Subject: Benchtop slot die coater for research labs

Hello,

We supply solar-cell and display laboratories. They need a benchtop slot die coater that lays ink or resist on single sheets. At present they spin-coat small samples, and the results don't carry over to large areas. We expect to sell 60 machines a year and can pay up to €24,000 each.

The sheets are 300 x 300 mm, standard glass from 1.1 to 3.2 mm thick and sometimes foil, laid on by hand. The film must cover the full 300 mm width, 10 to 80 µm thick when wet and even across the width within 5 %. Thin films are coated at up to 80 mm/s, and an 80 µm film at 15 mm/s or more. Viscosity runs from 1 to 100 mPa·s. The solvents are aggressive (DMF, NMP), and drying must start with nitrogen directly after the film is laid. The machine should carry at least 30 mL of ink. Users must be able to open and clean everything the ink touches.

It will stand in a fume cupboard, with 900 x 700 mm of floor and 750 mm of height. The worktop takes 150 kg. Each place has a 230 V single-phase socket good for 1 kW, with a standard C13 lead. Nitrogen at 4 to 7 bar and a vacuum line are there too, both in 6 mm tube. Our ink lines are 3.2 mm tube with 1/4-28 flat-bottom fittings.

People will spill ink. A spill of everything on board must not reach the electrics. We also need an emergency stop that keeps the machine dead until someone deliberately resets it.

Please send us a concept and tell us openly where it falls short.

Kind regards,
Purchasing, laboratory equipment

---

**What the film asks for**

A slot die sets wet thickness by flow: thickness = flow / (width x speed). An 80 µm film at 15 mm/s needs 300 x 0.08 x 15 = 360 µL/s, and one sheet takes 300 x 300 x 0.08 = 7.2 mL. The gap under the lips doesn't set the thickness, but it must be small, parallel and steady for the bead to hold. So I have two problems: steady flow, and a die that stays parallel to the sheet over 300 mm of travel.

**Which part moves, and on how many legs**

A moving table under a fixed die is the first option. A 340 mm table with 390 mm of travel sweeps 730 mm, which fits the 900. But its rails then lie under the whole area where ink can fall. I keep the sheet still and move the die, so the guides can sit in one narrow lane at the side under bellows.

A bridge on two columns is stiffer than an arm on one. My lane is 159 mm wide, and a second one would take the 585 mm cabinet to 744 mm, over the 700 allowed. A narrow second lane with a single rail might fit, but it adds a column and closes the side where sheets are laid in. With the price limit as well, I choose one column and an overhanging arm.

The arm's sag hardly matters, because its load is the same along the whole stroke and can be trimmed out once. Roll matters more. The rails are 108 mm apart and the far edge of the film is 419 mm from the lane's middle, so 1 µm of height difference between the rails becomes 419 / 108 = 3.9 µm there. I therefore mill both rail seats in one holding, in a 25 mm aluminium tooling plate that also carries the stone. The plate stands on six posts of a welded 40 x 40 x 2 tube frame. The side and end covers hang on the frame, not on the plate, so leaning on them hardly disturbs the gap.

Column and beam are milled from 6061 and pocketed from behind to 15 mm walls, 72 and 76 mm deep, each located by a round and a diamond pin.

**The surface under the sheet**

The chuck is granite, 340 x 340 x 50. Aluminium of that size weighs about the same, but a scratch raises a burr that lifts the sheet, while stone chips downward. It is lapped and stands on six levellers: three set it parallel to the travel, and the other three are run up to it. Nine 4 mm vacuum holes lie at 30 mm pitch in the middle.

**Driving and lowering the die**

Travel uses bought size 20 rails and a 16 x 5 ball screw. Linear motors or air bearings would eat the price. At 100 mm/s the screw turns at 1,200 rpm. The 400 W servo gives 2π x 1.27 / 0.005 ≈ 1,600 N before losses, rated at 1,400 N, against about 100 N of load. That is generous, so the controller has to cap the force at 140 N above the load to spare a hand.

The lift has a 10 x 2 screw and 35.4 mm of stroke, from 0.1 to 35.5 mm above the stone. When power fails the brake needs a moment to grip, and the lips must not drop meanwhile. A spring round the screw, 3.1 N/mm, is squeezed 45.4 mm at stone level and carries 141 N; over 3.2 mm glass it carries 131 N. The lift weighs 136 N, so it is nearly balanced just where it matters.

Two micrometers 287 mm apart set the lips parallel. An 18 : 9 mm bell crank halves their motion to 0.25 mm a turn, over ±1.25 mm. The head hangs on the trims and can rise 4.5 mm from mid-trim if the lips touch a sheet.

**Metering and the slot**

A gear pump pulsates and is slow to clean. A 10 mL syringe, 14.6 mm bore and 60 mm stroke, does a whole sheet in one stroke; a 5 mL one would run dry. At 3 mm/s it delivers 502 µL/s.

The slot is 300 mm wide, 0.06 mm thick and 18 mm long from manifold to lip. At 100 mPa·s and 360 µL/s it needs 12 x 0.1 x 0.018 x 3.6e-7 / (0.3 x (6e-5)³) ≈ 1.2 bar. The R4 half-round manifold is so much deeper than the slot that nearly all the resistance lies in the slot, and this spreads the flow. The price is ink: the manifold holds about 7.5 mL, which has to be filled before the first sheet.

Pressure tries to open the slot, so besides the ten M6 screws from the front I put six from behind, just above the manifold. The halves are 316L, stress relieved, ground and lapped, with both lips ground as a pair. For cleaning, the die comes off with its bar by four screws and hangs on two pins meanwhile. The valve is PEEK and PCTFE, and the die's O-rings are FFKM.

A load cell under the pump motor stops the plunger at 100 N, which is 6 bar on 167 mm².

An air knife with a 304 x 0.1 mm slit follows 46 mm behind the lips. There is enough travel for it to cross the whole sheet.

**Keeping ink and electrics apart**

The mains and control units lie under the bed on a plate that slides out at the rear. Above them the bed is closed but for three ways for leads and a hose, which have collars 4 mm high. The stop button's lead comes through right above its plug, where a bare hole would let ink run onto the contacts. Ink off the stone lands in a drip tray. What leaves the bellows drips into two gutters 10 mm wide and 8 mm deep, about 55 mL each, against the 40 mL bottle. All three drain through the floor outside the bay. Tubes must lead on to a closed waste vessel, still to be added, or the bay's fan draws in the vapour.

**Sixty a year**

Nothing here repays a press tool or a mould. Covers, hood and sheet-metal brackets are laser cut and bent, then welded where needed. The frame is sawn tube and flat bar on a laser-cut floor. Most precision pieces are milled. The belt cover, a rounded plastic shell, is printed in nylon powder. Rails, screws, motors, drives, syringe, solenoid valves and switchgear are bought.

**Order of assembly**

The frame is welded, its pads are faced and it is painted. The bay plate slides in from the rear, gets its drives and is wired, and the bed is bolted down. Rails, screw and motor are aligned, then tray, levellers and stone go in. Column, beam with lift, carriage, knife, head plate, trims and die follow. The pump is built aside. Bellows, covers, deck and hood come last.

**Check against the brief**

- Floor 900 x 700: met; about 802 x 613 over screw heads and stop button.
- Height 750: met without the guard, 644; 660 with the feet screwed out.
- Mass 150 kg: to be weighed with the guard and the larger manifold. I specify 128 kg dry, but my piece-by-piece estimate is 133 kg without them, so that figure must be corrected. This leaves 17 kg for both, and for the relief valve, splash covers and wider die.
- Glass to 3.2 mm: there is room, as the lips rise to 35.5 mm above the stone. But 3 mm float glass varies by ±0.2 mm, too much for a small gap, and nothing on board measures it: the controller must ask for each sheet's measured thickness. Full 300 mm width: not met yet, to be tested. The slot is exactly 300 mm wide, and the stone has no stops to line up a sheet laid on by hand.
- 80 mm/s: met, 100. An 80 µm film at 15 mm/s: met, the pump allows 20.9.
- 10 µm films: flow is no problem, 240 µL/s at 80 mm/s against the pump's 502; whether the bead holds is to be tested.
- Evenness within 5 %: to be tested. I estimate up to 4 % more flow in the middle at 6 bar, which leaves little room. Flow goes with the cube of the slot's height, so 1 µm in 60 costs another 5 %: the lapped faces need a tolerance well under that, measured before release. The rail seats, whose errors grow 3.9-fold at the far edge, need a limit too.
- 100 mPa·s: met at the slot, 1.2 bar of the 6 available; the whole line is to be tested.
- Foil: not met yet, to be tested. The vacuum holes cover only the middle 64 mm, so edges may curl.
- Ink on board 30 mL: met, 40. Cleaning: partly met. The die splits and the syringe and valve come apart, but tubes and narrow bores can only be flushed.
- Solvents: to be tested by soaking. The ink path's materials are chosen to suit, and the O-rings of vacuum manifold and syringe are FFKM, because DMF and NMP swell FKM. They also attack the touch screen's PC-ABS and the polyurethane buffers and hoses, which need covers or other materials.
- Nitrogen drying, 6 mm and 1/4-28 connections, C13 lead: met. The nitrogen follows the lips by 0.6 s at 80 mm/s and 3.1 s at 15. Drying rate to be tested.
- 1 kW: met, 800 W.
- Spills: not met yet, to be tested with water. Each gutter holds the full bottle, but with syringe and die filled as well about 57 mL is on board, so a gutter must drain as it fills. The pump's motors and board ride on the gantry and aren't sealed.
- Emergency stop: it cuts torque on both servo drives, and drops the pump, gas valve and brake supply until reset. Controller, screen, fan and vacuum stay on. To be tested.
- €24,000: not costed; this has to be done before release. The single column, bought guides and tool-free sheet metal serve it.

Weak spots: there is no relief valve, so overpressure protection rests on the load cell. No door guards the die, so hands rely on the force cap. The bay's cooling air comes from under the floor through a dust filter. That doesn't stop heavy vapour, so the fume cupboard must be running. An airflow monitor must cut the machine's socket when the cupboard stops drawing; the model doesn't have one yet, and it has to be supplied and fitted before first use.

Next steps, not yet in the model that follows; all six hold up its release:

1. Fit a clear, solvent-proof guard round the gantry, within the 750 mm of height and slotted for the cupboard's draught, with switches in the stop loop; every sheet then needs a reset.
2. Add a solvent-proof relief valve between syringe and rotary valve, draining to the bottle and set above 6 bar and below the weakest part's rating, still to be found. The two now screw straight together, so syringe and plunger arm must move down to make room.
3. Put splash covers over the pump's motors and board; check their heat.
4. Give the stone removable stops under 1.1 mm high, and find by trial how much wider the slot must be. The die must grow with it, because the holes of its end bolts begin only 2.7 mm beside the slot.
5. Carry the vacuum holes out towards the foil's edges, with a larger manifold that clears the six levellers and is sealed with FFKM. Test whether the edges beyond the last holes lie flat.
6. Ask the buyer whether flushing bores and replacing tubes is enough.

design.py (build123d, millimetres) builds the pieces and their assembly, and ends with product, the parts list, where each made piece names the folder of its shop programs. Its other words: bodies: what moves as one, the first standing still; joins: how the copies of a body hold; joints: a tree, each at 0 in the pose drawn; stops: copies that meet at the end of a range; loops: pins that close a linkage; couples: gears, screws, belts and cables; followers: pushed along until they touch; springs: their two ends; order: each copy with the way it comes from, and how far; show: about six seconds of the product at work; along: threaded on before the wire is fixed; slings: cloth or cord fast to two bodies; yearly: how many are made in a year; spec: the ratings, loads, sizes and flows of such a product; drives: what moves each axis; tools: tool points with their payload; unit: two parts of one bought reducer or screw; harnesses: wires and cables with their ends, holds and runs, cut to length. Part 1 of 10:

FILE: design.py
"""Benchtop sheet slot die coater, 300 x 300: a cantilever gantry carries the die over a fixed stone vacuum chuck."""

import math
from collections import defaultdict, namedtuple
from contextlib import contextmanager

from build123d import *


RIGHT, LEFT, BACK, FRONT, UP, DOWN = (1, 0, 0), (-1, 0, 0), (0, 1, 0), (0, -1, 0), (0, 0, 1), (0, 0, -1)
SIDES = (-1, 1)

# ---------------------------------------------------------------- cabinet
WIDTH, LENGTH, CORNER_R = 585, 800, 50
SKIRT_Z, RIM_Z = 70, 348  # lower and upper edge of the covers
SHEET, BEND_R = 1.5, 1.5
CUT_R, BEND_RELIEF, CHUCK_GAP = 3, 1, 1  # corners of cut-outs; room at the trays' corners and round the chuck
SEAM_Y, SEAM_GAP = 320.5, 0.5  # where the side panels meet the end covers
PANEL_SCREW_Y, PANEL_SCREW_Z = 314, (79, 209, 339)
RIM_SCREW_X = 245
LANE_X, LANE_Y, LANE_R = 235, 362, 18  # right edge, ends and corners of the opening in the rim
RIM_LEFT_X, LEFT_FLANGE = -255, 22  # under the deck
DECK_X, DECK_Y, DECK_R, DECK_T = (-274, 76), 383, 35, 2
DECK_RIM_SCREWS, DECK_TAB_SCREW = ((-214, 373), (37, 373)), (-264, 330)
DECK_POST_X, DECK_POST_Y, DECK_EDGE_Y = (-263, -206, 46), 179, 81
SOCKET_X, USB_C_Z, USB_B_Z, USB_C_PITCH, USB_B_PITCH = -143, 147, 117, 18, 30
USB_C_MOUTH, USB_B_MOUTH = (9.5, 4, 1.5), (12, 11.5, 0.5)  # wide, high, corners
USB_DEEP, UNION_L = 28, 21
CONSOLE_Y, CONSOLE_Z, CONSOLE = -165, 142, (230, 120, 28)  # recess for the screen and reset button
SCREEN_DY, RESET_DY, SCREEN_CUT = -35, 72, (119, 93)
STOP_AT = (-WIDTH / 2, -270, 305)  # the stop button stands out of the left panel, just under the rim's front corner
SCREEN_CLAMP_DX, SCREEN_CLAMP_DEEP, SCREEN_CLAMP_OUT = 40, 14, 4
SERVICE_X, SERVICE_Z, SERVICE = 0, 158, (300, 84, 24)  # recess for mains, gas and vacuum
INLET_DX, REGULATOR_DX, BULKHEAD_DX = 105, -26, (58, -130)  # the unions: gas, vacuum
GAUGE_DX, GAUGE_D, GAUGE_CIRCLE, GAUGE_FLANGE, GAUGE_DEEP = -88, 40, 51, (61, 1.5), 36  # panel gauge 40 with three-hole flange
MAINS_CUT, MAINS_SCREW_DX, STOP_HOLE, REGULATOR_HOLE, BULKHEAD_HOLE = (27.5, 47.5, 1), 20, 22.3, 30.5, 14.3
LUG_X, LUG, LUG_HOLE = 120, (30, 26, 4), 16
TRAP_X, TRAP_TRAY_Z, TRAP_TRAY = -122, 291, (80, 100, 50)  # recess for the vacuum line's liquid trap, which is emptied from outside
TRAP_Z, TRAP_HEAD, TRAP_BOWL, TRAP_NECK = 320, (44, 26, 44), (38, 48, 2), (32, 8)  # bowl: across, high, wall
TRAP_PORT, TRAP_SPIGOT, TRAP_SCREW = (10, -3), (12, 14), (17, 8)

# ---------------------------------------------------------------- feet, frame and bed
FOOT_X, FOOT_Y, FOOT_D, FOOT_H, FOOT_HEX_Z = 210, (-352, 314), 50, 95, (15, 22.5)
TUBE, TUBE_WALL, TUBE_R = 40, 2, 4
FLOOR_T, FOOT_PLATE_T, FOOT_M, FOOT_HOLE = 2, 8, 8, 10
FLOOR_GAP, AIR_SLOT_W, GRILLE_R, GRILLE_SLOTS = 0.5, 4, 38, (6.5, 11)  # too narrow for a finger; slots: pitch, number
OUTLET_L, FRONT_OUTLET, SIDE_OUTLET = 36, (-365, (-25, 8, 19)), (261, (0, 8, 70))  # the air leaves downward; rows: middle, pitch, number
AIR_FILTER, AIR_FILTER_T, AIR_FILTER_WALL, AIR_PAD_T, AIR_FILTER_BARS = 84, 3, 1.5, 6, (13, 6, 1.5)  # under the floor; the grille's pitch, openings and bars
POST_VENT, POST_VENT_D = (0, -TUBE / 2, TUBE), 4  # lets the air out in welding
FRAME_Z = SKIRT_Z + FLOOR_T
DRAIN = (-255, 75)  # the drip tray empties through the floor, outside the bay
SIDE_TUBE_L, CROSS_Y = 760, 322
UPRIGHT_T, UPRIGHT_GAP, TAB_L = 5, 2, 45
INSIDE_X, INSIDE_Y, INSIDE_Z = WIDTH / 2 - SHEET, LENGTH / 2 - SHEET, RIM_Z - SHEET
UPRIGHT_X = INSIDE_X - UPRIGHT_T
BED_X, BED_Y, BED_Z, BED_T, BED_R = (-280, 284), 370, 235, 25, 25
BED_POST_Y, BED_BOLT_X, PAD_X, PAD_W, PAD_T = (-240, 0, 240), 180, (-45, 25), 50, 12
VACUUM_HOSE_WAY, STOP_LEAD_WAY = (-130, 255), (-200, -327)  # holes through the bed
DATUM_PIN, DATUM_PIN_PROUD, DATUM_PIN_PITCH = (6, 16), 3.5, 240  # the left rail is pushed against three of them
SENSOR_WAY, GROMMET = (0, -285), (12, 26, 4, 10)  # its collar is a kerb: bore, across, high, depth in the bed
GUTTER_X, GUTTER_W, GUTTER_DEEP, GUTTER_Y = (77, 238), 10, 8, 362  # one under each edge of the bellows; each holds 55 mL
GUTTER_DRAIN_Y, GUTTER_DRAIN_D, GUTTER_PORT_DEEP, GUTTER_UNION_X = -356, 6, 8, (77, 246)  # they empty through the floor, in front of the bay
MOTOR_POCKET_DEEP, MOTOR_PLUG_SLOT = 8.5, (26, -322)  # only the travel motor's plugs pass the bed, in front of the bay
BED_STRIP_H, CHAIN_BAFFLE_T, CHAIN_BAFFLE_NOTCH = 20, 10, (17, 30)  # foam closes the bed to the covers, and the chain's window to its bundle

# ---------------------------------------------------------------- chuck
HEAD_X = -112  # centre line of chuck and die
CHUCK, CHUCK_Z, CHUCK_BEVEL = 340, 353.5, 0.8
CHUCK_T = 50
VACUUM_PITCH, VACUUM_D = 30, 4
VACUUM_WAY, VACUUM_WAY_POINT = (6, 36), 0.6  # the holes are wider below
CHUCK_BOLT_X, CHUCK_BOLT_Y = 151, 148
MANIFOLD, MANIFOLD_R, MANIFOLD_T, MANIFOLD_BOLT, PLENUM_D, PLENUM_H, PLENUM_RING = 120, 8, 20, 50, 92, 6, (98, 3)
GAS_PORT_D, GAS_PORT_PITCH = 9.73, 0.907  # G1/8
MANIFOLD_PORT_Z, MANIFOLD_PORT_DEEP, MANIFOLD_WAY_Y, MANIFOLD_WAY_D = -12, 8, 35, 6  # the port is in its back
LINE_FILTER_X = -44  # keeps dust off the wet film
LINE_FILTER_Y, LINE_FILTER_L, LINE_FILTER_DROP, LINE_FILTER_FOOT, LINE_FILTER_HOLE_DX = 125, 70, 13, (40, 12, 4), 15  # under the bed
INSERT_D, INSERT_L, GLUE_GAP = 10, 15, 0.05
INSERT_GROOVES, INSERT_GROOVE = (3.5, 9.5), (2, 0.6)  # key the glue
POST_FLATS, POST_GRIP, POST_SCREW_DEEP = 10, 15, 11
CHUCK_POST_D, CHUCK_POST_NECK, CHUCK_POST_DEEP, EDGE = 33, 28, 13, 0.5
CHUCK_POST_SOCKET = (25.1, 1.5)  # the leveller's base stands in it on its whole face
LEVELLER_D, LEVELLER_H, LEVELLER_M, LEVELLER_BORE, LEVELLER_Z, LEVELLER_SEAT_R = 25, 24, 15, 6.6, (8, 10, 20), 25  # 2 each way, 1 a turn
DRIP_TRAY, DRIP_TRAY_H, DRIP_FLOOR, DRIP_WALL, DRIP_HOLE, DRIP_KERB, DRIP_PLAY = 347, 12, 7, 2, 29, 1.5, 0.2  # its rim lies outside the gap round the chuck
CHUCK_POST_H = CHUCK_Z - CHUCK_T - LEVELLER_H - BED_Z
TRAY_CLIP_GROOVE, TRAY_CLIP_T, TRAY_CLIP_Z = (26.6, 1.6), 1.5, CHUCK_POST_H - 3  # DIN 471 28 x 1.5
CHUCK_POST_SHOULDER = TRAY_CLIP_Z - DRIP_TRAY_H - DRIP_PLAY
BEARER_SINK = 6
BEARER_X, BEARER, BEARER_POST_Y = 67, (8, 720, 40), (-340, -110, 110, 340)

# ---------------------------------------------------------------- travel axis
Rail = namedtuple("Rail", "length width height waist pitch count hole head sink top gap block_w block_l steel_l along across thread deep")
BallScrew = namedtuple("BallScrew", "d lead thread journal journal_l end end_l tail tail_l nut_d nut_l flange flange_t flats circle hole angles")
Servo = namedtuple("Servo", "square circle hole spigot spigot_h flange_t shaft shaft_l body")
TRAVEL = (-215, 175)
AXIS_X, RAIL_DX, RAIL_Y = 157, 54, 27.5
TRAVEL_RAIL = Rail(590, 20, 17.5, 14.6, 60, 10, 6, 9.5, 8.5, 30, 4.6, 44, 77.5, 50.5, 36, 32, 5, 6)  # profile rail 20, square blocks
TRAVEL_SCREW = BallScrew(16, 5, 510, 12, 36, 10, 15, 10, 11, 28, 40, 48, 10, 40, 38, 5.5, (0, 45, 135, 180, 225, 315))  # ball nut 16, screw end 12
TRAVEL_SERVO = Servo(60, 70, 5.5, 50, 3, 7.5, 14, 30, 100)  # servo 60
SUPPORT_H, SUPPORT_EAR, SUPPORT_DX, FIXED_HOLES, FREE_HOLE = 25, 35, 23, (8, 21), 4  # BK 12 and BF 12
FREE_BEARING_L, CIRCLIP_GROOVE, CIRCLIP_T = 8, (9.6, 1.1), 1  # DIN 471 10 x 1
SCREW_Z, SCREW_Y = BED_Z + SUPPORT_H, -188  # axis and fixed shoulder
FIXED_L, COUPLING_Y, COUPLING_L, MOTOR_Y, MOTOR_BRACKET_T = 28, -226, 40, -281, 12
MOTOR_BRACKET_W, MOTOR_BRACKET_HEAD, MOTOR_BRACKET_KEEL = 100, 68, (62, 33)  # the keel hangs in the bed's pocket
GANTRY_Y, BLOCK_DY = 47.5, 51
SADDLE, SADDLE_CHANNEL = (152, 185, 40), (66, 20)
SADDLE_Z = BED_Z + TRAVEL_RAIL.top
SADDLE_TOP = SADDLE_Z + SADDLE[2]
NUT_Y, NUT_HOUSING_W = 108, 52  # the nut's flange is seated at NUT_Y
NIPPLE_M, NIPPLE_DEEP, BLOCK_NIPPLE_Z, NUT_NIPPLE_R = 6, 5.5, 24, 14.5
OVERRUN, BUFFER_D, BUFFER, BUFFER_STUD, BUFFER_Z = 1, 25, 20, (6, 10), 281  # the peak thrust squeezes it 6; the blocks have room for 9
STOP_X, STOP_BLOCK, STOP_TOE, STOP_SCREW = 221, (26, 12, 60), (12, 10), (6.5, 6.5)  # screwed down by its toe, it takes the gantry at full speed and thrust
STOP_Y = [GANTRY_Y + t + s * (SADDLE[1] / 2 + OVERRUN + BUFFER) for s, t in zip(SIDES, TRAVEL)]
SENSOR_Y, SENSOR_Z, SENSOR_GAP, SENSOR_L, SENSOR_HOLE, SENSOR_BRACKET_X = (-260, 285, 315), 276, 0.6, 40, 8.4, 68  # front limit, home, rear limit
CHAIN_X, CHAIN_Y, CHAIN_R, CHAIN_PITCH, CHAIN_LINKS = 263.5, -17, 38, 26, 5
CHAIN_OUT, CHAIN_IN, CHAIN_HOLE_DX, CHAIN_COMB, CHAIN_ARM_T = (41, 19), (30, 15), 10.5, 12, 8
CHAIN_ARM_H, CHAIN_ARM_WEB, CHAIN_PAD_W = 25, 6, 38
BRACKET_T, BRACKET_FOOT, BRACKET_GAP, SENSOR_BRACKET, MOTOR_NOTCH = 2, 18, 1, (20, 24, 53), (80, 66, 6)

# ---------------------------------------------------------------- bellows
BELLOWS_X, BELLOWS_Z, PLEATS, CLOTH = (75, 239), (326, 342), 17, 0.8
BELLOWS_END_Y, BELLOWS_GANTRY_DY = 364, 76.5
BELLOWS_SCREW_DX, BELLOWS_SCREW_Z, GUIDE = 60, 318, (6, 16)
BELLOWS_PLATE, KEYHOLE_D, KEYHOLE_LIFT, PEG_D, PEG_HEAD, PEG_PLAY = (148, 2), 6.5, 4, 4, (6, 2), 0.2
GUIDE_DX, GUIDE_Z = 81, 317.5  # the pleats slide on them, and what runs out of the pleats drips from them into the gutters

# ---------------------------------------------------------------- hood
HOOD_Y, HOOD_DEPTH, HOOD_TOP = -26, 147, 644
HOOD_X, HOOD_R = (-277.5, 234), (30, 80)
HOOD_ARM_Z, HOOD_LEG_X, HOOD_FOOT_Z = 480, 80, 345
FLARE_X, FLARE_Z = 250.5, (350.5, 392.5, 409)
WINDOW_W, WINDOW_Z, WINDOW_R, REVEAL = 237, 555.5, 17, 26
PUMP_WINDOW_W, PUMP_WINDOW_Z, PUMP_WINDOW_R = 61, 598, 8
HOOD_SCREW_DX, HOOD_SCREW_Z, HOOD_SIDE_Y, HOOD_SIDE_Z = 37, (365.5, 526), 60, (421, 526)
LEG_SCREW_X, LEG_SCREW_Z, LEG_COVER_Z, LEG_FLANGE = 89, (364.5, 460.5), 353, 15
HOOD_GAP, LEG_GAP = 1.5, 0.3  # room for coat and welding: behind the beam, and on each side of the leg cover
HOOD_REST_X, HOOD_REST_Y, HOOD_PIN_D, HOOD_PIN_L, HOOD_PIN_HOLE = (-60, 140), 50, 5, 4, 6  # it sits on two rests, and its back floats on shoulder screws
TIE_MOUNT = (47, 507)

# ---------------------------------------------------------------- column, beam and lift
COLUMN_X, COLUMN_Y, COLUMN_DEPTH, COLUMN_WALL, COLUMN_FOOT = (86, HOOD_X[1] - SHEET), 42, 72, 15, 20
COLUMN_HEAD, BEAM_Z, BEAM_H, BEAM_END, BEAM_BEVEL, NUT_ROOM = 25, 482, 127, -100, (25, 50), (44, 35, 110)
BEAM_DEPTH = HOOD_Y + HOOD_DEPTH - SHEET - HOOD_GAP - COLUMN_Y
BEAM_TOP = BEAM_Z + BEAM_H
BEAM_POCKETS = ((-88, -32), (32, 112), (120, 200), (224, 290))
RISER_X, GROOVE_W, GROOVE_DEEP, MOTOR_SLOT_Z = 145, 24, 18.5, 508  # the cables lie in grooves in the back of column and beam
CHAIN_WAY, PUMP_WAY, WAY_D = (82.5, 336.5), (198, 365), 20  # holes into the column: y and z, x and z
BUNDLE_D, BUSH_L = 14, 12  # all that goes through the chain, and the split bush that grips it in the column's wall
GAS_WAY = (48, 95)  # the gas passes through the beam's lower wall
COLUMN_DOWELS, BEAM_DOWELS = ((157, 50), (224, 98)), ((120, 50), (215, 95))  # each stands on a round and a diamond pin
PIN_HOLE_D = 6.02  # reamed; with the diamond pin it takes up 0.05 each way in the pins' distance
LIFT = (-35.4, 0)
LIFT_RAIL = Rail(125, 15, 10, 12.6, 40, 3, 3.5, 6, 4.5, 16, 4, 32, 42, 26.7, 20, 25, 3, 4)  # mini rail 15
LIFT_SCREW = BallScrew(10, 2, 78, 8, 31, 6, 15.5, 0, 0, 18, 23, 35, 5, 22, 27, 4.5, (30, 150, 210, 330))
LIFT_SERVO = Servo(40, 46, 4.5, 30, 2.5, 5, 8, 25, 117)  # servo 40, with its brake
LIFT_RAIL_DX, LIFT_RAIL_Z, LIFT_BLOCK_Z = 70, 546, (541, 587)
LIFT_NIPPLE_M, LIFT_NIPPLE_DEEP, LIFT_NIPPLE_Z = 3, 4, 12.7
LIFT_PIN, LIFT_PIN_PROUD, LIFT_PIN_DZ = (4, 10), 3, 52  # the right rail is pushed against two of them
LIFT_SCREW_Y, LIFT_SCREW_Z, LIFT_NUT_Z = 61, 593, 580
LIFT_PILOT, LIFT_FLANGE_T, LIFT_CIRCLE, LIFT_BEARING_L = 28, 9, 35, 25  # FK 8
PULLEY_TEETH, BELT_PITCH, BELT_W, BELT_SPAN, BELT_ANGLE, PULLEY_Z, PULLEY_HUB = 20, 3, 6, 135, 14, 624.5, 6  # belt 330-3M
Key = namedtuple("Key", "side long in_shaft in_hub")
SCREW_KEY, MOTOR_KEY = Key(2, 10, 1.2, 1), Key(3, 12, 1.8, 1.4)  # DIN 6885 A; a 40 flange servo comes with a 3 wide keyway
PULLEY_L = PULLEY_HUB + BELT_W + 3
PULLEY_D = round(PULLEY_TEETH * BELT_PITCH / math.pi - 0.76, 2)
TOOTH_CIRCLE, TOOTH_GAP_D, BELT_TOOTH_D = PULLEY_D - 0.5, 1.9, 1.7
LIFT_MOTOR_X = HEAD_X - BELT_SPAN * math.cos(math.radians(BELT_ANGLE))
LIFT_MOTOR_Y = LIFT_SCREW_Y + BELT_SPAN * math.sin(math.radians(BELT_ANGLE))
MOTOR_PLATE, MOTOR_PLATE_R, MOTOR_PLATE_T, NUT_BRACKET = (86, 44), 4, 6, (38, 48, 20)
TAKE_UP, COVER_R, COVER_WALL, COVER_H, COVER_BLEND = 3, (23.5, 16.5), 1.5, 32.8, 10.5  # the belt's cover: its radii are at the screw and at the motor
COVER_FOOT_X, COVER_FOOT_Y, COVER_FOOT_T, COVER_SCREW_X, COVER_SCREW_Y = (-63, -22), (-19, 45), 3, -55, (-13, 40)
GUARD_LAP, GUARD_GAP, GUARD_NOTCH = 20, 1, 8  # the guard under the lift motor: on the beam, to the hood, beside the knife's hanger
CARRIAGE_Y, CARRIAGE_Z, CARRIAGE = 14, 481, (320, 12, 127)
CARRIAGE_BACK = CARRIAGE_Y + CARRIAGE[1]
STOP_PIN_D, STOP_PIN_DX, STOP_PIN_Z, LIFT_SENSOR_DX, LIFT_SENSOR_Z = 10, -46, 545, 45, 580
STOP_PIN_L, STOP_PIN_DEEP = 40, 13
STOP_SLOT_W, STOP_SLOT_R, LIFT_OVERRUN = 12, 3.5, 0.5
LIFT_STOP_M, LIFT_STOP_L, LIFT_STOP_OUT = 6, 30, 2  # set on 0.1 foil under the lips, with the head hanging and the trims centred
HOME_NOTCH_W, HOME_NOTCH_DZ = 14, 5  # the sensor sees metal in the top 5 of the lift only; a broken lead sends the die up
BALANCE_D, BALANCE_WIRE, BALANCE_COILS, BALANCE_FREE = 25, 2.5, 11, 91  # at coating height it carries 130 to 140 N of the lift's 136 N, so the lips stay put until the brake grips
BALANCE_SEAT, BALANCE_POCKET = (70, 32, 8), (25.5, 3)
BALANCE_Z = BEAM_Z - BALANCE_POCKET[1]
BALANCE_L = LIFT_NUT_Z - NUT_BRACKET[2] - BALANCE_Z

# ---------------------------------------------------------------- head and gap trim
HEAD_Y, HEAD_Z, HEAD_PLATE = 4, 475, (236, 10, 105)
KEEPER_DX, KEEPER_Z = (-30, 0, 30), 548
LOW_KEEPER_DX, LOW_KEEPER_Z = 86, 489  # two more behind the die bar
KEEPER_D, KEEPER_STEP_D, KEEPER_CAP, KEEPER_WASHER, KEEPER_PLAY = 8, 10, (14, 1.5), (8.1, 14, 1), 0.1  # the cap's step lets the plate lift by the play at most
KEEPER_FOOT, KEEPER_RECESS = (18, 2.5, 13), (15, 2.8)  # across, high, flats: the square foot can neither turn in the carriage's recess nor pass its slot
KEEPER_SLOT_W, HEAD_FLOAT = 10, (1.5, 4.5)  # down and up: the trims' whole range, and the thickest sheet on top of it
EAR_OUT, HANG_SLOT = 17.5, 8
WAVE_WASHER_D, WAVE_WASHER_H = (10.5, 13.5), 2.2  # 40 N each: the head plate lies on the carriage up to 65 N at the lips, and slides with 32 N
KEEPER_STEP_Z, KEEPER_HEAD_Z = (CARRIAGE[1] + KEEPER_WASHER[2] + z for z in (KEEPER_PLAY, WAVE_WASHER_H))
BAR_Y, BAR_Z, BAR, BAR_SCREW_DX = -22, 474, (225, 26, 21), (-104, -36, 36, 104)
BAR_DOWEL_DX, BAR_DOWEL_OUT = 54, 11  # the die hangs on two locating pins while its screws are out
SPACER_DX, SPACER_Y, SPACER = 82, -24, (44, 44, 15)
BAR_CHAMFER, SPACER_CHAMFER, SCALLOP_D, SCALLOP_DEEP = 1, 1.5, 50, 7
TRIM_DX, MICROMETER_Z, MICROMETER_SLOT, STEM_D = 143.5, 504, 12, 8
TRIM_TURN, TRIM_SWING, TRIM_RISE, TRIM_TILT = 1800, 8.1, 1.27, 0.5  # each way, singly or together
MOUNT_Y, MOUNT, MOUNT_SCREW_DX, MOUNT_SCREW_Z = -22, (20, 8, 33), 5, 487
TRIM_Y, TRIM_HOUSING = MOUNT_Y + MOUNT[1], (33, 28, 75)
LEVER_Y, LEVER_LONG, LEVER_SHORT, LEVER_T, NOSE_R = -6, 18, 9, 8, 3  # bell crank, 0.25 at the die a turn
LEVER_Z, TAPPET_Y = MICROMETER_Z + LEVER_LONG, LEVER_Y + LEVER_SHORT
LEVER_HUB, LEVER_NECK, LEVER_WEB, LEVER_PLAY, LEVER_ROOM = 4, 2, (3.5, 1.7), 0.2, (24, 8, 9)  # its room: deep, below the spindle, above the pivot
TAPPET_ROOM, TAPPET_FLAT, GRUB_M = 12.5, 11, 3
TAPPET_D, TAPPET_BUSH, HANG_Z, EAR_H = 12, (14, 20), 570, 20
TAPPET_L, TAPPET_PLAY, TAPPET_FOOT = 52, 0.04, 6
PIVOT_D, HANG_D, PIVOT_PLAY = 4, 5, 0.05
SPRING_D, SPRING_L, SPRING_HOLE, SPRING_DX = 6, 24, 6.5, 11.5
SPRING_WIRE, SPRING_COILS, SPRING_FREE = 0.8, 15, 30  # four under the ears take 39 N of the head's 107 N off the micrometers

# ---------------------------------------------------------------- slot die
DIE_L, DIE_HALF, DIE_H, LIP_Y, LIP_Z = 328, 23, 70, -3, 389
BEAK_W, BEAK_H, LIP_LAND = 10, 8.5, 0.5
DIE_EAR = (6, 17, 15.5)
DIE_TOP, DIE_FRONT = LIP_Z + DIE_H, LIP_Y - DIE_HALF
DIE_BOLT_PITCH, DIE_BOLT_Z, DIE_END_DX, DIE_END_Z = 49.5, 449, 156, (406, 441)
COAT_W, SHIM_T = 300, 0.06
CAVITY_Z, CAVITY_R, FEED_Z, FEED_D, ENTRY_Z, ENTRY_D = 411, 4, 428, 3.5, 413, 4.5  # the feed drops to the manifold's crown, so all its air reaches the vent
DIE_CLAMP_Z = 422  # a second row of bolts, from behind, clamps the shim just above the manifold
BLEED_D, CROSS_D, DIE_DOWEL_DX = 4.2, 2, 110
DIE_PIN_SUNK, DIE_PIN_ROOM, DIE_PIN_RELIEF = 7.5, 14, (7, 2.5)  # the pins' full shanks pass the shim, into a relief in the front half
SHIM_DOWEL_HOLE, SHIM_DOWEL_SLOT, SHIM_SETBACK = 6.05, 7, 0.03  # with all its play the shim stays above the lips
DIE_JACK_DX, DIE_JACK_THREAD = 140, 12  # two of the die's bolts, screwed in from behind, push the halves apart
PIN_SHANK, PIN_NECK_D, PIN_LAND, PIN_PLAY, PIN_TIP_D, PIN_DIAMOND = 9, 5, (16.5, 18), 0.01, 4.5, 2  # locating pins: a short land that can't jam
INLET_BLOCK, INLET_Z, INLET_PORT_Y, INLET_SCREW_DX, INLET_SCREW_Z = (30, 16, 18.5), 420.5, -35, 9.5, 427
VENT_H, VENT_BOSS, VENT_BOSS_H, VENT_BOSS_R, VENT_SLANT, VENT_RIGHT, VENT_FRONT = 13, (-19, -22.5), 20, 5, 40, 18, -14
VENT_Y, VENT_BACK, VENT_PLUG, VENT_PLUG_SEAT, VENT_PLUG_DEEP, VENT_SPOT_D = -14, 10, 5, 9.5, 6.5, 8
PLUG_HEAD, PLUG_RING_T, VENT_CAP_THREAD = (7.8, 3), 1, (5, 10)
PORT_D, PORT_PITCH, PORT_DEPTH, BORE_D, TUBE_D = 6.35, 0.907, 8.5, 1.6, 3.2  # 1/4-28 UNF flat-bottom ports for 1/8 inch tube
PORT_THREAD, FERRULE_D, FERRULE_L = 7, 5.2, 1.6
FITTING_L, FITTING_HEAD, SMALL_RING, VENT_RING, VENT_CAP_Z = 27.5, (9, 12.5), (4, 1.5), (6, 1.5), 19.5

# ---------------------------------------------------------------- air knife
HANGER_DX, HANGER_W, HANGER_T, HANGER_LAP, HANGER_SCREW_Y = 100, 10, 12, 25, (53, 63)
KNIFE_BAR_Y, KNIFE_BAR_Z, KNIFE_BAR = 58, 441, (344, 20, 10)
KNIFE_Y, KNIFE_Z, KNIFE_L, KNIFE_SLIT, KNIFE_SHIM, KNIFE_CAP_T = 35, 418, 328, 304, 0.1, 8
KNIFE_HALF, KNIFE_TOP, KNIFE_LIP, KNIFE_FEED = 8, 12, -18, (0, -3)
KNIFE_LAND, KNIFE_BEVEL_H, KNIFE_BOLT_Z, KNIFE_DOWEL_DX, KNIFE_PIN_L = 1, 10, 7, 120, 16
KNIFE_DOWEL_SLOT = 6  # the cap hangs on a hole and a slot, so the dowels' distance doesn't bind
CHAMBER_H, CHAMBER_R, KNIFE_SINK = 10, 4.5, 4
CHEEK_T, CHEEK, CHEEK_R, KNIFE_TILT, KNIFE_CLAMP_R, SLOT_PLAY_ANGLE = 8, (43, 31), 5, 30, 8, 1.5

# ---------------------------------------------------------------- syringe pump and bottle
PUMP_Y, PUMP_Z, PUMP_PLATE = HOOD_Y + SHEET, 341, (84, 6, 265)
PUMP_BACK = PUMP_Y + PUMP_PLATE[1]
PUMP_PLATE_R, PUMP_SLOT_W, PUMP_SLOT_Z = 4, 18, (387, 510)
PUMP_BLOCK_Z, PUMP_SCREW_DX = (378, 516), (-25, 0, 25)
PUMP_BLOCK_W, PUMP_BLOCK_T, LEAD_Y, ROD_DX, ROD_D, ROD_BUSH_D = 62, 12, 8, 19.5, 8, 15
STROKE, SYRINGE_BORE, SYRINGE_Y = 60, 14.6, -44  # 10 mL
GLASS_D, GLASS_Z, SYRINGE_END, SYRINGE_RING, PISTON_H, PLUNGER_D = 18, (-89, -21), (19, 9.5), (16, 1.5), 7.5, 6.5  # z from the tip of the nose
ARM_Z, ARM_T, ARM_SCREW_Z, SLIDER_Z, SLIDER_H = 453, 10, (469, 479), 453, 55
ARM_W, ARM_H, ARM_NOSE, THUMB_SCREW, THUMB_Z = 16, 31, (12, 7.5), (4, 5), 5.5
PLUNGER_HOLE, PLUNGER_SEAT, SLIDER_Y, LEAD_NUT_HOLE, LEAD_SCREW_HOLE = 6.6, 2, (-22, 14), 10.4, 9
ROD_BUSH_L, SLIDER_STEP = 24, (-10, 33)  # two bushes on each rod carry the syringe's offset; the sensor looks at the step
ROD_BUSH_Z = (ROD_BUSH_L / 2, SLIDER_H - ROD_BUSH_L / 2)
PUMP_SENSOR = (12, -18)  # home sensor, from the lead screw
NEMA_L, MOTOR_STUD, MOTOR_STUD_IN = 40, (3, 12), 4  # the pump's motor is free to sink on its four studs
CELL_D, CELL_H, CELL_BUTTON, CELL_LEAD_Z, CELL_PLAY = 20, 10, (4, 1.5), -2.5, 0.2  # the load cell under that motor takes the plunger's whole thrust
CELL_PLATE, CELL_POCKET, CELL_SCREW = (66, 40, 12), 6, (5, 12)  # the screw is set to 30 N on the cell, and locked
CELL_POST_DX, CELL_POST_DY, CELL_POST_L, CELL_POST_FLATS, CELL_POST_THREADS = 26.5, 14, 45, 7, (6, 9)  # threads: male, female
VALVE_Z, VALVE_D, COLLAR_L, VALVE_L, VALVE_CAP_T, PORT_ANGLES = 571.5, 26, 10, 16.5, 1, (30, 150, 270)
ROTOR_D, ROTOR_PLAY, ROTOR_T, ROTOR_TANG, PASSAGE_R, ROTOR_GROOVE = 12, 0.1, 2.5, (7, 1.2), 2.2, (1.5, 1.2)
THRUST_H, THRUST_SEAT, RACE_T, BALL_D, BALL_CIRCLE = 4, 2, 1.2, 2, 8.5  # thrust bearing F5-12M
DISCS, DISC_D, DISC_T, DISC_H, DISC_FREE = 3, (5.2, 10), 0.4, 0.55, 0.7  # in series, they press the rotor on the body with 150 N
CARRIER_L = COLLAR_L + THRUST_SEAT - THRUST_H - DISCS * DISC_H - ROTOR_T
VALVE_SHAFT, VALVE_SHAFT_L, VALVE_FLAT, CARRIER_PLAY = 5, 12, (2, 4), 0.02  # the flat: from the axis, long
ENCODER_L, VALVE_SHAFT_BACK = 11, 52  # the shaft passes through the encoder, and its rear end stands on the anvil while the thrust bearing is pressed on
NEMA_17, NEMA_PITCH, NEMA_PILOT, NEMA_SEAT = 42.3, 31, 22, (22.1, 2.1)
BOTTLE_X, BOTTLE_Z, BOTTLE_D, BOTTLE_H = 219, 391, 27, 110
CRADLE_Z, CRADLE, CRADLE_CHAMFER, CRADLE_WINDOW, CRADLE_SPINE, CRADLE_BORE = 381, (37, 36, 49), 9, (14, 29), 12, 28

# ---------------------------------------------------------------- electrical bay
RUNNER_W, RUNNER_H, RUNNER_Y, BAY, BAY_SCREW = 20, 8, (-300, 365), (370, 590, 5), (170, 280)  # unplugged, the plate slides out at the rear with all its gear
BAY_Z = FRAME_Z + RUNNER_H + BAY[2]
BAY_R, FAN_HOLE, FAN_COLLAR, DRIVE_BRACKET = 5, 77, (80, 2, 7), (172, 25, 97)  # collar: across, wall, high
DIN_X, DIN_Y, DIN_L, DIN_H, END_STOP_Y = -88, -70, 380, 7.5, (-248.5, 32.5, 66, 111.5)
DUCT_X, DUCT_Y, DUCT, DUCT_PITCH = (-172, -4), -60, (25, 400, 45), 20
MAINS_X, MAINS_Z, CONTROL_Z, SAFETY_Z = 10, 102, 114, 124  # the way from the filter, and the three levels of wires in the ducts
DRIVE_X, DRIVE_Y, DRIVE_HOLES = 98, 208, 156
DRIVES = {"Travel drive": (112, 170), "Lift drive": (162, 135)}  # level, depth
DRIVE_SOCKETS = {"mains": (-45, -9, "pluggable 5.08 3"), "motor": (20, -9, "pluggable 5.08 4"), "bus in": (-50, 9, "RJ45"), "bus out": (-25, 9, "RJ45"), "encoder": (20, 9, "Micro-Fit 2x2"),
                 "STO": (-15, -9, "Micro-Fit 2x3"), "STO link": (55, 9, "Micro-Fit 2x3")}
SCREEN_SOCKETS = {"24 V": (-35, -12, "pluggable 5.08 2"), "bus": (-40, 25, "RJ45"), "host": (0, -5, "USB-A"), "device": (0, 20, "micro USB")}
PLC_BUS_Y, PLC_BUS_H = (45, -10), 59
SUPPLY_AT, FILTER_AT, EARTH_AT, FAN_AT, FAN_PITCH = (103, -95), (85, 266), (-36, 205), (-105, 188), 71.5
GAS_VALVE_AT, VACUUM_VALVE_AT, ELBOW, STRAIGHT_FITTING = (-52, 266), (-128, 266), (21, 14), 18
BOARD_AT, BOARD = (85, -222), (90, 130)
BOARD_PLUGS = {"J1": (-15, 57), "J2": (-37, -28), "J3": (-37, 13), "J4": (-37, 41), "J5": (5, -57), "J6": (37, 25)}
BOARD_PINS = {
    "J1": "+24V GND",
    "J2": "+24V_PLC GND FRONT HOME REAR +24V_SAFE +24V_PLC GAS VACUUM BRAKE RS_A RS_B GND",
    "J3": "+24V_AUX GND +24V_AUX +24V_SAFE - +24V_SAFE GND",
    "J4": "+24V_SAFE GAS_COIL +24V_AUX VACUUM_COIL +24V_AUX GND",
    "J5": "+24V_PLC GND FRONT +24V_PLC GND HOME +24V_PLC GND REAR",
    "J6": "+24V_PUMP GND RS_A RS_B +24V_SAFE BRAKE_COIL",
}
PUMP_BOARD, PUMP_BOARD_Z, STANDOFF_H, BOARD_T, BOARD_R, BOARD_HOLE, BOARD_INSET = (90, 60), 422, 8, 1.6, 2, 3.2, 5
PUMP_PLUGS = {"J1": (24, 24), "J2": (-20, -24), "J3": (10, -24), "J4": (-40, 12), "J5": (-40, -4), "J6": (40, -8), "J7": (-23.5, 24)}
PUMP_PINS = {"J1": "+24V_PUMP GND RS_A RS_B", "J2": "PUMP_A2 PUMP_A1 PUMP_B1 PUMP_B2", "J3": "VALVE_A2 VALVE_A1 VALVE_B1 VALVE_B2",
             "J4": "GND ENC_A ENC_B ENC_Z +5V", "J5": "+24V GND PUMP_HOME", "J6": "+24V GND LIFT_HOME", "J7": "+5V CELL_P CELL_N GND"}
# The mouths of the sockets in bought units: wide, high, deep.
SOCKETS = {"pluggable 5.08 2": (10.6, 8.6, 8), "pluggable 5.08 3": (15.7, 8.6, 8), "pluggable 5.08 4": (20.8, 8.6, 8), "RJ45": (11.9, 6.9, 13), "USB-A": (12.5, 5.1, 12), "micro USB": (7, 2, 6),
           "Mini-Fit 2x2": (9, 9, 9), "Micro-Fit 2x2": (7, 7, 6), "Micro-Fit 2x3": (10, 7, 6), "JST PH 6": (14, 4.7, 4.5), "JST PH 5": (12, 4.7, 4.5)}
TIE_BASE, TIE_BRIDGE_X, TIE_FLOOR = (8, 10, 4.5), 9, 1.5  # the bridge, and its place beside the screw
CABLE_BRACKET, CABLE_BRACKET_T, CABLE_BRACKET_HOLE = (22, 26, 54), 3, 45  # leads the travel motor's cables at drive and motor
CABLE_BRACKETS = {"drive": ((128, -20, BAY_Z), 1), "motor": ((140, -246, BED_Z - BED_T), -1)}  # it stands on the bay plate, and hangs under the bed
STUD_M, STUD_L, STUD_FLANGE, NUT_H, RING_T, LOCK_WASHER_T = 4, 12, 0.8, 3.2, 0.8, 0.5

# A unit on the rail; each row of its clamps is (side, y from its middle, level, pitch, pins).
Device = namedtuple("Device", "y wide across shoulder nose deep clamps")
DEVICES = {
    "PLC": Device(-180, 130, 100, 48, 50, 70, {"in": (-1, -50, CONTROL_Z, 5, "L+ M I0 I1 I2 I3"), "loop": (-1, 50, CONTROL_Z, 5, "L+ M"),
                                               "out": (1, 50, CONTROL_Z, 5, "2L+ Q0 Q1 Q2 2M"), "serial": (1, -50, CONTROL_Z, 5, "A B")}),
    "Safety relay": Device(-90, 22.5, 99, 75, 60, 100, {"out": (1, 0, CONTROL_Z, 5, "A1 A2 13 14"), "torque": (1, 0, SAFETY_Z, 5, "23 24 33 34"),
                                                        "stop": (-1, 0, SAFETY_Z, 5, "S11 S12 S21 S22"), "reset": (-1, 0, MAINS_Z, 5, "S33 S34")}),
    "Contactor": Device(-30, 45, 58, 51, 35, 73, {"line": (-1, 0, MAINS_Z, 9, "1 3"), "load": (1, 0, MAINS_Z, 9, "2 4"), "coil": (1, 0, CONTROL_Z, 27, "A1 A2"), "mirror": (-1, 0, CONTROL_Z, 27, "21 22")}),
    "Drive terminals": Device(10, 31.2, 47.7, 31.5, 33, 42, {"all": (1, 0, MAINS_Z, 5.2, "L1 L2 L3 N1 N2 N3")}),
    "Mains terminals": Device(50, 20.8, 47.7, 31.5, 33, 42, {"left": (-1, 0, MAINS_Z, 5.2, "L1 L2 N1 N2"), "right": (1, 0, MAINS_Z, 5.2, "L2 N1")}),
    "Breaker": Device(90, 35.6, 85, 44, 45, 68, {"line": (1, 0, MAINS_Z, 17.8, "1 3"), "load": (-1, 0, MAINS_Z, 17.8, "2 4")}),
}

# ---------------------------------------------------------------- fasteners
PITCH = {2.5: 0.45, 3: 0.5, 4: 0.7, 5: 0.8, 6: 1, 8: 1.25}
TAP_DRILL = {2.5: 2.05, 3: 2.5, 4: 3.3, 5: 4.2, 6: 5, 8: 6.8, PORT_D: 5.5, GAS_PORT_D: 8.8}
DOWEL_D, REAM_STOCK, REAM_RUN_OUT, PIN_LEAD_IN = 6, 0.2, 0.6, 0.3
FLUTE_R, FLUTE_DEEP = 3, 0.1
DOWEL_L, DOWEL_ROOM, RING_SQUEEZE = 20, 12, 0.8  # a locating pin and the hole for its head; an O-ring's groove is this much of its cord deep
MILLED_R = {6: 3.2, 8: 4.2, 12: 6.5, 16: 8.5, 20: 10.5}  # the inside corner that suits each end mill
CLEARANCE = {2.5: 2.9, 3: 3.4, 4: 4.5, 5: 5.5, 6: 6.6, 8: 9}
COUNTERBORE = {2.5: 5, 3: 6.5, 4: 8, 5: 9.5, 6: 11, 8: 15}
CAP_HEAD = {2.5: (4.5, 2), 3: (5.5, 2.5), 4: (7, 3), 5: (8.5, 4), 6: (10, 5), 8: (13, 6)}  # ISO 4762: across, key
BUTTON_HEAD = {3: (5.7, 1.65, 2), 4: (7.6, 2.2, 2.5), 5: (9.5, 2.75, 3)}  # ISO 7380: across, high, key
CLINCH = {3: (4.2, 6.3, 1.5), 4: (5.4, 7.9, 2)}  # shank, body, height
HEX_HEAD = {4: (7, 2.8)}  # ISO 4017: across flats, high
WASHER = {4: (4.3, 9, 0.8)}  # ISO 7089: bore, across, thick
CAP, BUTTON, SUNK, WAFER, HEX = "Cap screw", "Button screw", "Countersunk screw", "Wafer screw", "Hexagon screw"

# A screwed joint: the screws point along "way", their heads bear at "seats", and "grip" lies between head and thread.
Bolts = namedtuple("Bolts", "kind m length way grip seats")


def grid(xs, ys, zs):
    xs, ys, zs = (v if isinstance(v, (list, tuple)) else [v] for v in (xs, ys, zs))
    return [(x, y, z) for x in xs for y in ys for z in zs]


def pair(middle, offset):
    return [middle - offset, middle + offset]


def row(middle, pitch, count):
    return [middle + pitch * (k - (count - 1) / 2) for k in range(count)]


def ring(across, angles=(45, 135, 225, 315)):
    return [(across / 2 * math.cos(math.radians(a)), across / 2 * math.sin(math.radians(a))) for a in angles]


def ahead(point, way, distance):
    return tuple(p + w * distance for p, w in zip(point, way))


DECK_TOP, CHUCK_UNDER = RIM_Z + DECK_T, CHUCK_Z - CHUCK_T
FEET = grid(pair(0, FOOT_X), FOOT_Y, 0)
DRAINS, GUTTER_PORTS = [(*DRAIN, SKIRT_Z), *grid(GUTTER_UNION_X, GUTTER_DRAIN_Y, SKIRT_Z)], grid(GUTTER_X, GUTTER_DRAIN_Y, BED_Z - BED_T)
AIR_FILTER_BOLTS = Bolts(SUNK, 4, 8, UP, AIR_FILTER_T, grid(pair(FAN_AT[0], FAN_PITCH / 2), pair(FAN_AT[1], FAN_PITCH / 2), SKIRT_Z - AIR_FILTER_T))
LEFT_PANEL_BOLTS = Bolts(BUTTON, 4, 6, RIGHT, SHEET, grid(-WIDTH / 2, pair(0, PANEL_SCREW_Y), PANEL_SCREW_Z))
RIGHT_PANEL_BOLTS = Bolts(BUTTON, 4, 6, LEFT, SHEET, grid(WIDTH / 2, pair(0, PANEL_SCREW_Y), PANEL_SCREW_Z))
RIM_BOLTS = Bolts(WAFER, 4, 6, DOWN, SHEET, grid(RIM_SCREW_X, pair(0, PANEL_SCREW_Y), RIM_Z))
LUG_BOLTS = Bolts(BUTTON, 4, 8, UP, FLOOR_T, grid(pair(0, LUG_X), pair(0, INSIDE_Y - LUG_HOLE), SKIRT_Z))
DECK_RIM_BOLTS = Bolts(BUTTON, 4, 8, DOWN, DECK_T, [(x, s * y, DECK_TOP) for s in SIDES for x, y in DECK_RIM_SCREWS])
DECK_TAB_BOLTS = Bolts(BUTTON, 4, 8, DOWN, DECK_T + SHEET, grid(DECK_TAB_SCREW[0], pair(0, DECK_TAB_SCREW[1]), DECK_TOP))
DECK_POST_BOLTS = Bolts(BUTTON, 4, 8, DOWN, DECK_T, grid(DECK_POST_X, pair(0, DECK_POST_Y), DECK_TOP))
DECK_EDGE_BOLTS = Bolts(BUTTON, 4, 8, DOWN, DECK_T, grid(BEARER_X, pair(0, DECK_EDGE_Y), DECK_TOP))
BEARER_BOLTS = Bolts(CAP, 3, 30, DOWN, 21, grid(BEARER_X, BEARER_POST_Y, RIM_Z - BEARER[2] + 21))
USB_C_BOLTS = Bolts(BUTTON, 3, 6, BACK, SHEET, grid(pair(SOCKET_X, USB_C_PITCH / 2), -LENGTH / 2, USB_C_Z))
USB_B_BOLTS = Bolts(BUTTON, 3, 6, BACK, SHEET, grid(pair(SOCKET_X, USB_B_PITCH / 2), -LENGTH / 2, USB_B_Z))
SERVICE_Y, CONSOLE_X = INSIDE_Y - SERVICE[2] + SHEET, CONSOLE[2] - INSIDE_X - SHEET  # floors of the two recesses
MAINS_BOLTS = Bolts(BUTTON, 3, 8, FRONT, 3 + SHEET, grid(pair(SERVICE_X + INLET_DX, MAINS_SCREW_DX), SERVICE_Y + 3, SERVICE_Z))
GAUGE_HOLES = ring(GAUGE_CIRCLE, (90, 210, 330))
GAUGE_BOLTS = Bolts(BUTTON, 3, 6, FRONT, GAUGE_FLANGE[1] + SHEET, [(SERVICE_X + GAUGE_DX + u, SERVICE_Y + GAUGE_FLANGE[1], SERVICE_Z + v) for u, v in GAUGE_HOLES])
TRAP_Y = INSIDE_Y - TRAP_TRAY[2] + SHEET
TRAP_PORTS, TRAP_HOLES = (grid(pair(0, x), y, 0) for x, y in (TRAP_PORT, TRAP_SCREW))  # the ports: from the chuck, to the valve
TRAP_BOLTS = Bolts(BUTTON, 4, 8, BACK, SHEET, [(TRAP_X + u, TRAP_Y - SHEET, TRAP_Z + v) for u, v, _ in TRAP_HOLES])

BED_BOLTS = Bolts(CAP, 8, 30, DOWN, 16, grid(pair(0, BED_BOLT_X), BED_POST_Y, BED_Z - BED_T + 16))
CHUCK_CORNER_BOLTS = Bolts(CAP, 5, 80, DOWN, CHUCK_T - 5.5, grid(pair(HEAD_X, CHUCK_BOLT_X), pair(0, CHUCK_BOLT_Y), CHUCK_Z - 5.5))
CHUCK_SIDE_BOLTS = Bolts(CAP, 5, 65, DOWN, CHUCK_T - 20.5, grid(pair(HEAD_X, CHUCK_BOLT_X), 0, CHUCK_Z - 20.5))
MANIFOLD_BOLTS = Bolts(CAP, 5, 30, UP, MANIFOLD_T, grid(pair(HEAD_X, MANIFOLD_BOLT), pair(0, MANIFOLD_BOLT), CHUCK_UNDER - MANIFOLD_T))
LINE_FILTER_BOLTS = Bolts(CAP, 4, 12, UP, LINE_FILTER_FOOT[2], grid(pair(LINE_FILTER_X, LINE_FILTER_HOLE_DX), LINE_FILTER_Y, BED_Z - BED_T - LINE_FILTER_FOOT[2]))
CHUCK_POSTS = [(x, y, BED_Z) for x, y, _ in CHUCK_CORNER_BOLTS.seats + CHUCK_SIDE_BOLTS.seats]
DECK_POSTS = [(x, y, BED_Z) for x, y, _ in DECK_POST_BOLTS.seats]

BEARER_POSTS = grid(BEARER_X, BEARER_POST_Y, BED_Z)
POST_BOLTS, DECK_FOOT_BOLTS = (Bolts(CAP, 6, 25, UP, POST_GRIP, [ahead(p, DOWN, POST_GRIP) for p in posts]) for posts in (CHUCK_POSTS + BEARER_POSTS + DECK_POSTS[2:], DECK_POSTS[:2]))

TRAVEL_BLOCKS = grid(pair(AXIS_X, RAIL_DX), pair(GANTRY_Y, BLOCK_DY), BED_Z)
DATUM_PINS = grid(AXIS_X - RAIL_DX - (TRAVEL_RAIL.width + DATUM_PIN[0]) / 2, row(RAIL_Y, DATUM_PIN_PITCH, 3), BED_Z)
RAIL_BOLTS = Bolts(CAP, 5, 20, DOWN, 9, grid(pair(AXIS_X, RAIL_DX), row(RAIL_Y, TRAVEL_RAIL.pitch, TRAVEL_RAIL.count), BED_Z + 9))
SADDLE_BOLTS = Bolts(CAP, 5, 35, DOWN, 30, [p for x, y, _ in TRAVEL_BLOCKS for p in grid(pair(x, TRAVEL_RAIL.across / 2), pair(y, TRAVEL_RAIL.along / 2), SADDLE_Z + 30)])
SUPPORT_BOLTS = Bolts(CAP, 6, 45, DOWN, SUPPORT_EAR, grid(pair(AXIS_X, SUPPORT_DX), [*(SCREW_Y - y for y in FIXED_HOLES), SCREW_Y + TRAVEL_SCREW.thread + FREE_HOLE], BED_Z + SUPPORT_EAR))
TRAVEL_NUT_BOLTS = Bolts(CAP, 5, 20, FRONT, TRAVEL_SCREW.flange_t, [(AXIS_X + u, NUT_Y + TRAVEL_SCREW.flange_t, SCREW_Z + v) for u, v in ring(TRAVEL_SCREW.circle, TRAVEL_SCREW.angles)])
NUT_HOUSING_BOLTS = Bolts(CAP, 5, 20, DOWN, 11, grid(pair(AXIS_X, 20), (NUT_Y - 33, NUT_Y - 19), SADDLE_TOP - 9))
MOTOR_BRACKET_BOLTS = Bolts(CAP, 5, 30, DOWN, 20, grid(pair(AXIS_X, 43), MOTOR_Y + MOTOR_BRACKET_T / 2, BED_Z + 20))
TRAVEL_MOTOR_BOLTS = Bolts(CAP, 5, 16, BACK, TRAVEL_SERVO.flange_t, [(AXIS_X + u, MOTOR_Y - TRAVEL_SERVO.flange_t, SCREW_Z + v) for u, v in ring(TRAVEL_SERVO.circle)])
STOP_BOLTS = Bolts(CAP, 6, 25, DOWN, STOP_TOE[1], grid(pair(STOP_X, STOP_SCREW[0]), [y - s * STOP_SCREW[1] for s, y in zip(SIDES, STOP_Y)], BED_Z + STOP_TOE[1]))
SENSOR_BOLTS = Bolts(BUTTON, 4, 10, DOWN, BRACKET_T, [p for y in SENSOR_Y for p in grid(SENSOR_BRACKET_X - 13, pair(y, 6), BED_Z + BRACKET_T)])
CHAIN_BOLTS = Bolts(BUTTON, 4, 10, DOWN, 2, grid(pair(CHAIN_X, CHAIN_HOLE_DX), CHAIN_Y + CHAIN_PITCH / 2, BED_Z + 2))
CHAIN_END_BOLTS = CHAIN_BOLTS._replace(seats=[ahead(p, UP, 2 * CHAIN_R) for p in CHAIN_BOLTS.seats])
CHAIN_ARM_BOLTS = Bolts(CAP, 5, 12, LEFT, 3.5, grid(AXIS_X + SADDLE[0] / 2 + 3.5, pair(CHAIN_Y + CHAIN_PITCH / 2, 7), SADDLE_TOP - 18))
END_BRACKET_BOLTS = Bolts(BUTTON, 4, 10, DOWN, BRACKET_T, grid(pair(AXIS_X, BELLOWS_SCREW_DX), pair(0, BELLOWS_END_Y - 10), BED_Z + BRACKET_T))
SADDLE_BRACKET_BOLTS = Bolts(BUTTON, 4, 10, DOWN, BRACKET_T, grid(pair(AXIS_X, 48), pair(GANTRY_Y, BELLOWS_GANTRY_DY + 10), SADDLE_TOP + BRACKET_T))
GUIDE_BOLTS = [Bolts(BUTTON, 3, 8, (0, -s, 0), BRACKET_T, grid(pair(AXIS_X, GUIDE_DX), s * (BELLOWS_END_Y + BRACKET_T), pair(GUIDE_Z, 4))) for s in SIDES]
BELLOWS_PEGS = [Bolts(CAP, 3, 6, (0, s, 0), BELLOWS_PLATE[1] + PEG_PLAY, grid(pair(AXIS_X, BELLOWS_SCREW_DX), s * (BELLOWS_END_Y - BELLOWS_PLATE[1] - PEG_PLAY), BELLOWS_SCREW_Z)) for s in SIDES]
BELLOWS_BOLTS = [Bolts(BUTTON, 3, 6, (0, -s, 0), BELLOWS_PLATE[1], grid(pair(AXIS_X, BELLOWS_SCREW_DX), GANTRY_Y + s * (BELLOWS_GANTRY_DY + BELLOWS_PLATE[1]), BELLOWS_SCREW_Z)) for s in SIDES]

COLUMN_BOLTS = Bolts(CAP, 8, 35, DOWN, COLUMN_FOOT, grid(pair(AXIS_X, 38), (66, 99), SADDLE_TOP + COLUMN_FOOT))
BEAM_BOLTS = Bolts(CAP, 8, 100, DOWN, 85, grid((100, 190), (54, 84), BEAM_Z + 85))
LIFT_BLOCKS = grid(pair(HEAD_X, LIFT_RAIL_DX), COLUMN_Y, LIFT_BLOCK_Z)
LIFT_PINS = grid(HEAD_X + LIFT_RAIL_DX + (LIFT_RAIL.width + LIFT_PIN[0]) / 2, COLUMN_Y, pair(LIFT_RAIL_Z, LIFT_PIN_DZ))
LIFT_RAIL_BOLTS = Bolts(CAP, 3, 12, BACK, 5.5, grid(pair(HEAD_X, LIFT_RAIL_DX), COLUMN_Y - 5.5, row(LIFT_RAIL_Z, LIFT_RAIL.pitch, LIFT_RAIL.count)))
CARRIAGE_BOLTS = Bolts(CAP, 3, 12, BACK, 8.5, [p for x, _, z in LIFT_BLOCKS for p in grid(pair(x, LIFT_RAIL.across / 2), CARRIAGE_BACK - 8.5, pair(z, LIFT_RAIL.along / 2))])
LIFT_SUPPORT_BOLTS = Bolts(CAP, 3, 16, DOWN, LIFT_FLANGE_T, [(HEAD_X + u, LIFT_SCREW_Y + v, BEAM_TOP + LIFT_FLANGE_T) for u, v in ring(LIFT_CIRCLE)])
LIFT_NUT_BOLTS = Bolts(CAP, 4, 12, DOWN, LIFT_SCREW.flange_t, [(HEAD_X + u, LIFT_SCREW_Y + v, LIFT_NUT_Z + LIFT_SCREW.flange_t) for u, v in ring(LIFT_SCREW.circle, LIFT_SCREW.angles)])
NUT_BRACKET_BOLTS = Bolts(CAP, 4, 16, BACK, 7, grid(pair(HEAD_X, 12), CARRIAGE_BACK - 7, pair(LIFT_NUT_Z - NUT_BRACKET[2] / 2, 6)))
BALANCE_BOLTS = Bolts(CAP, 4, 16, UP, BALANCE_SEAT[2], grid(pair(HEAD_X, 28), LIFT_SCREW_Y, BEAM_Z - BALANCE_SEAT[2]))
MOTOR_PLATE_BOLTS = Bolts(CAP, 5, 16, DOWN, MOTOR_PLATE_T, grid(HEAD_X + BEAM_END + 20, pair(LIFT_MOTOR_Y, 12), BEAM_TOP + MOTOR_PLATE_T))
LIFT_MOTOR_BOLTS = Bolts(CAP, 4, 12, UP, LIFT_SERVO.flange_t, [(LIFT_MOTOR_X + u, LIFT_MOTOR_Y + v, BEAM_TOP - LIFT_SERVO.flange_t) for u, v in ring(LIFT_SERVO.circle)])
GUARD_BOLTS = Bolts(BUTTON, 4, 8, UP, SHEET, grid(HEAD_X + BEAM_END + GUARD_LAP / 2, (80, 110), BEAM_Z - SHEET))
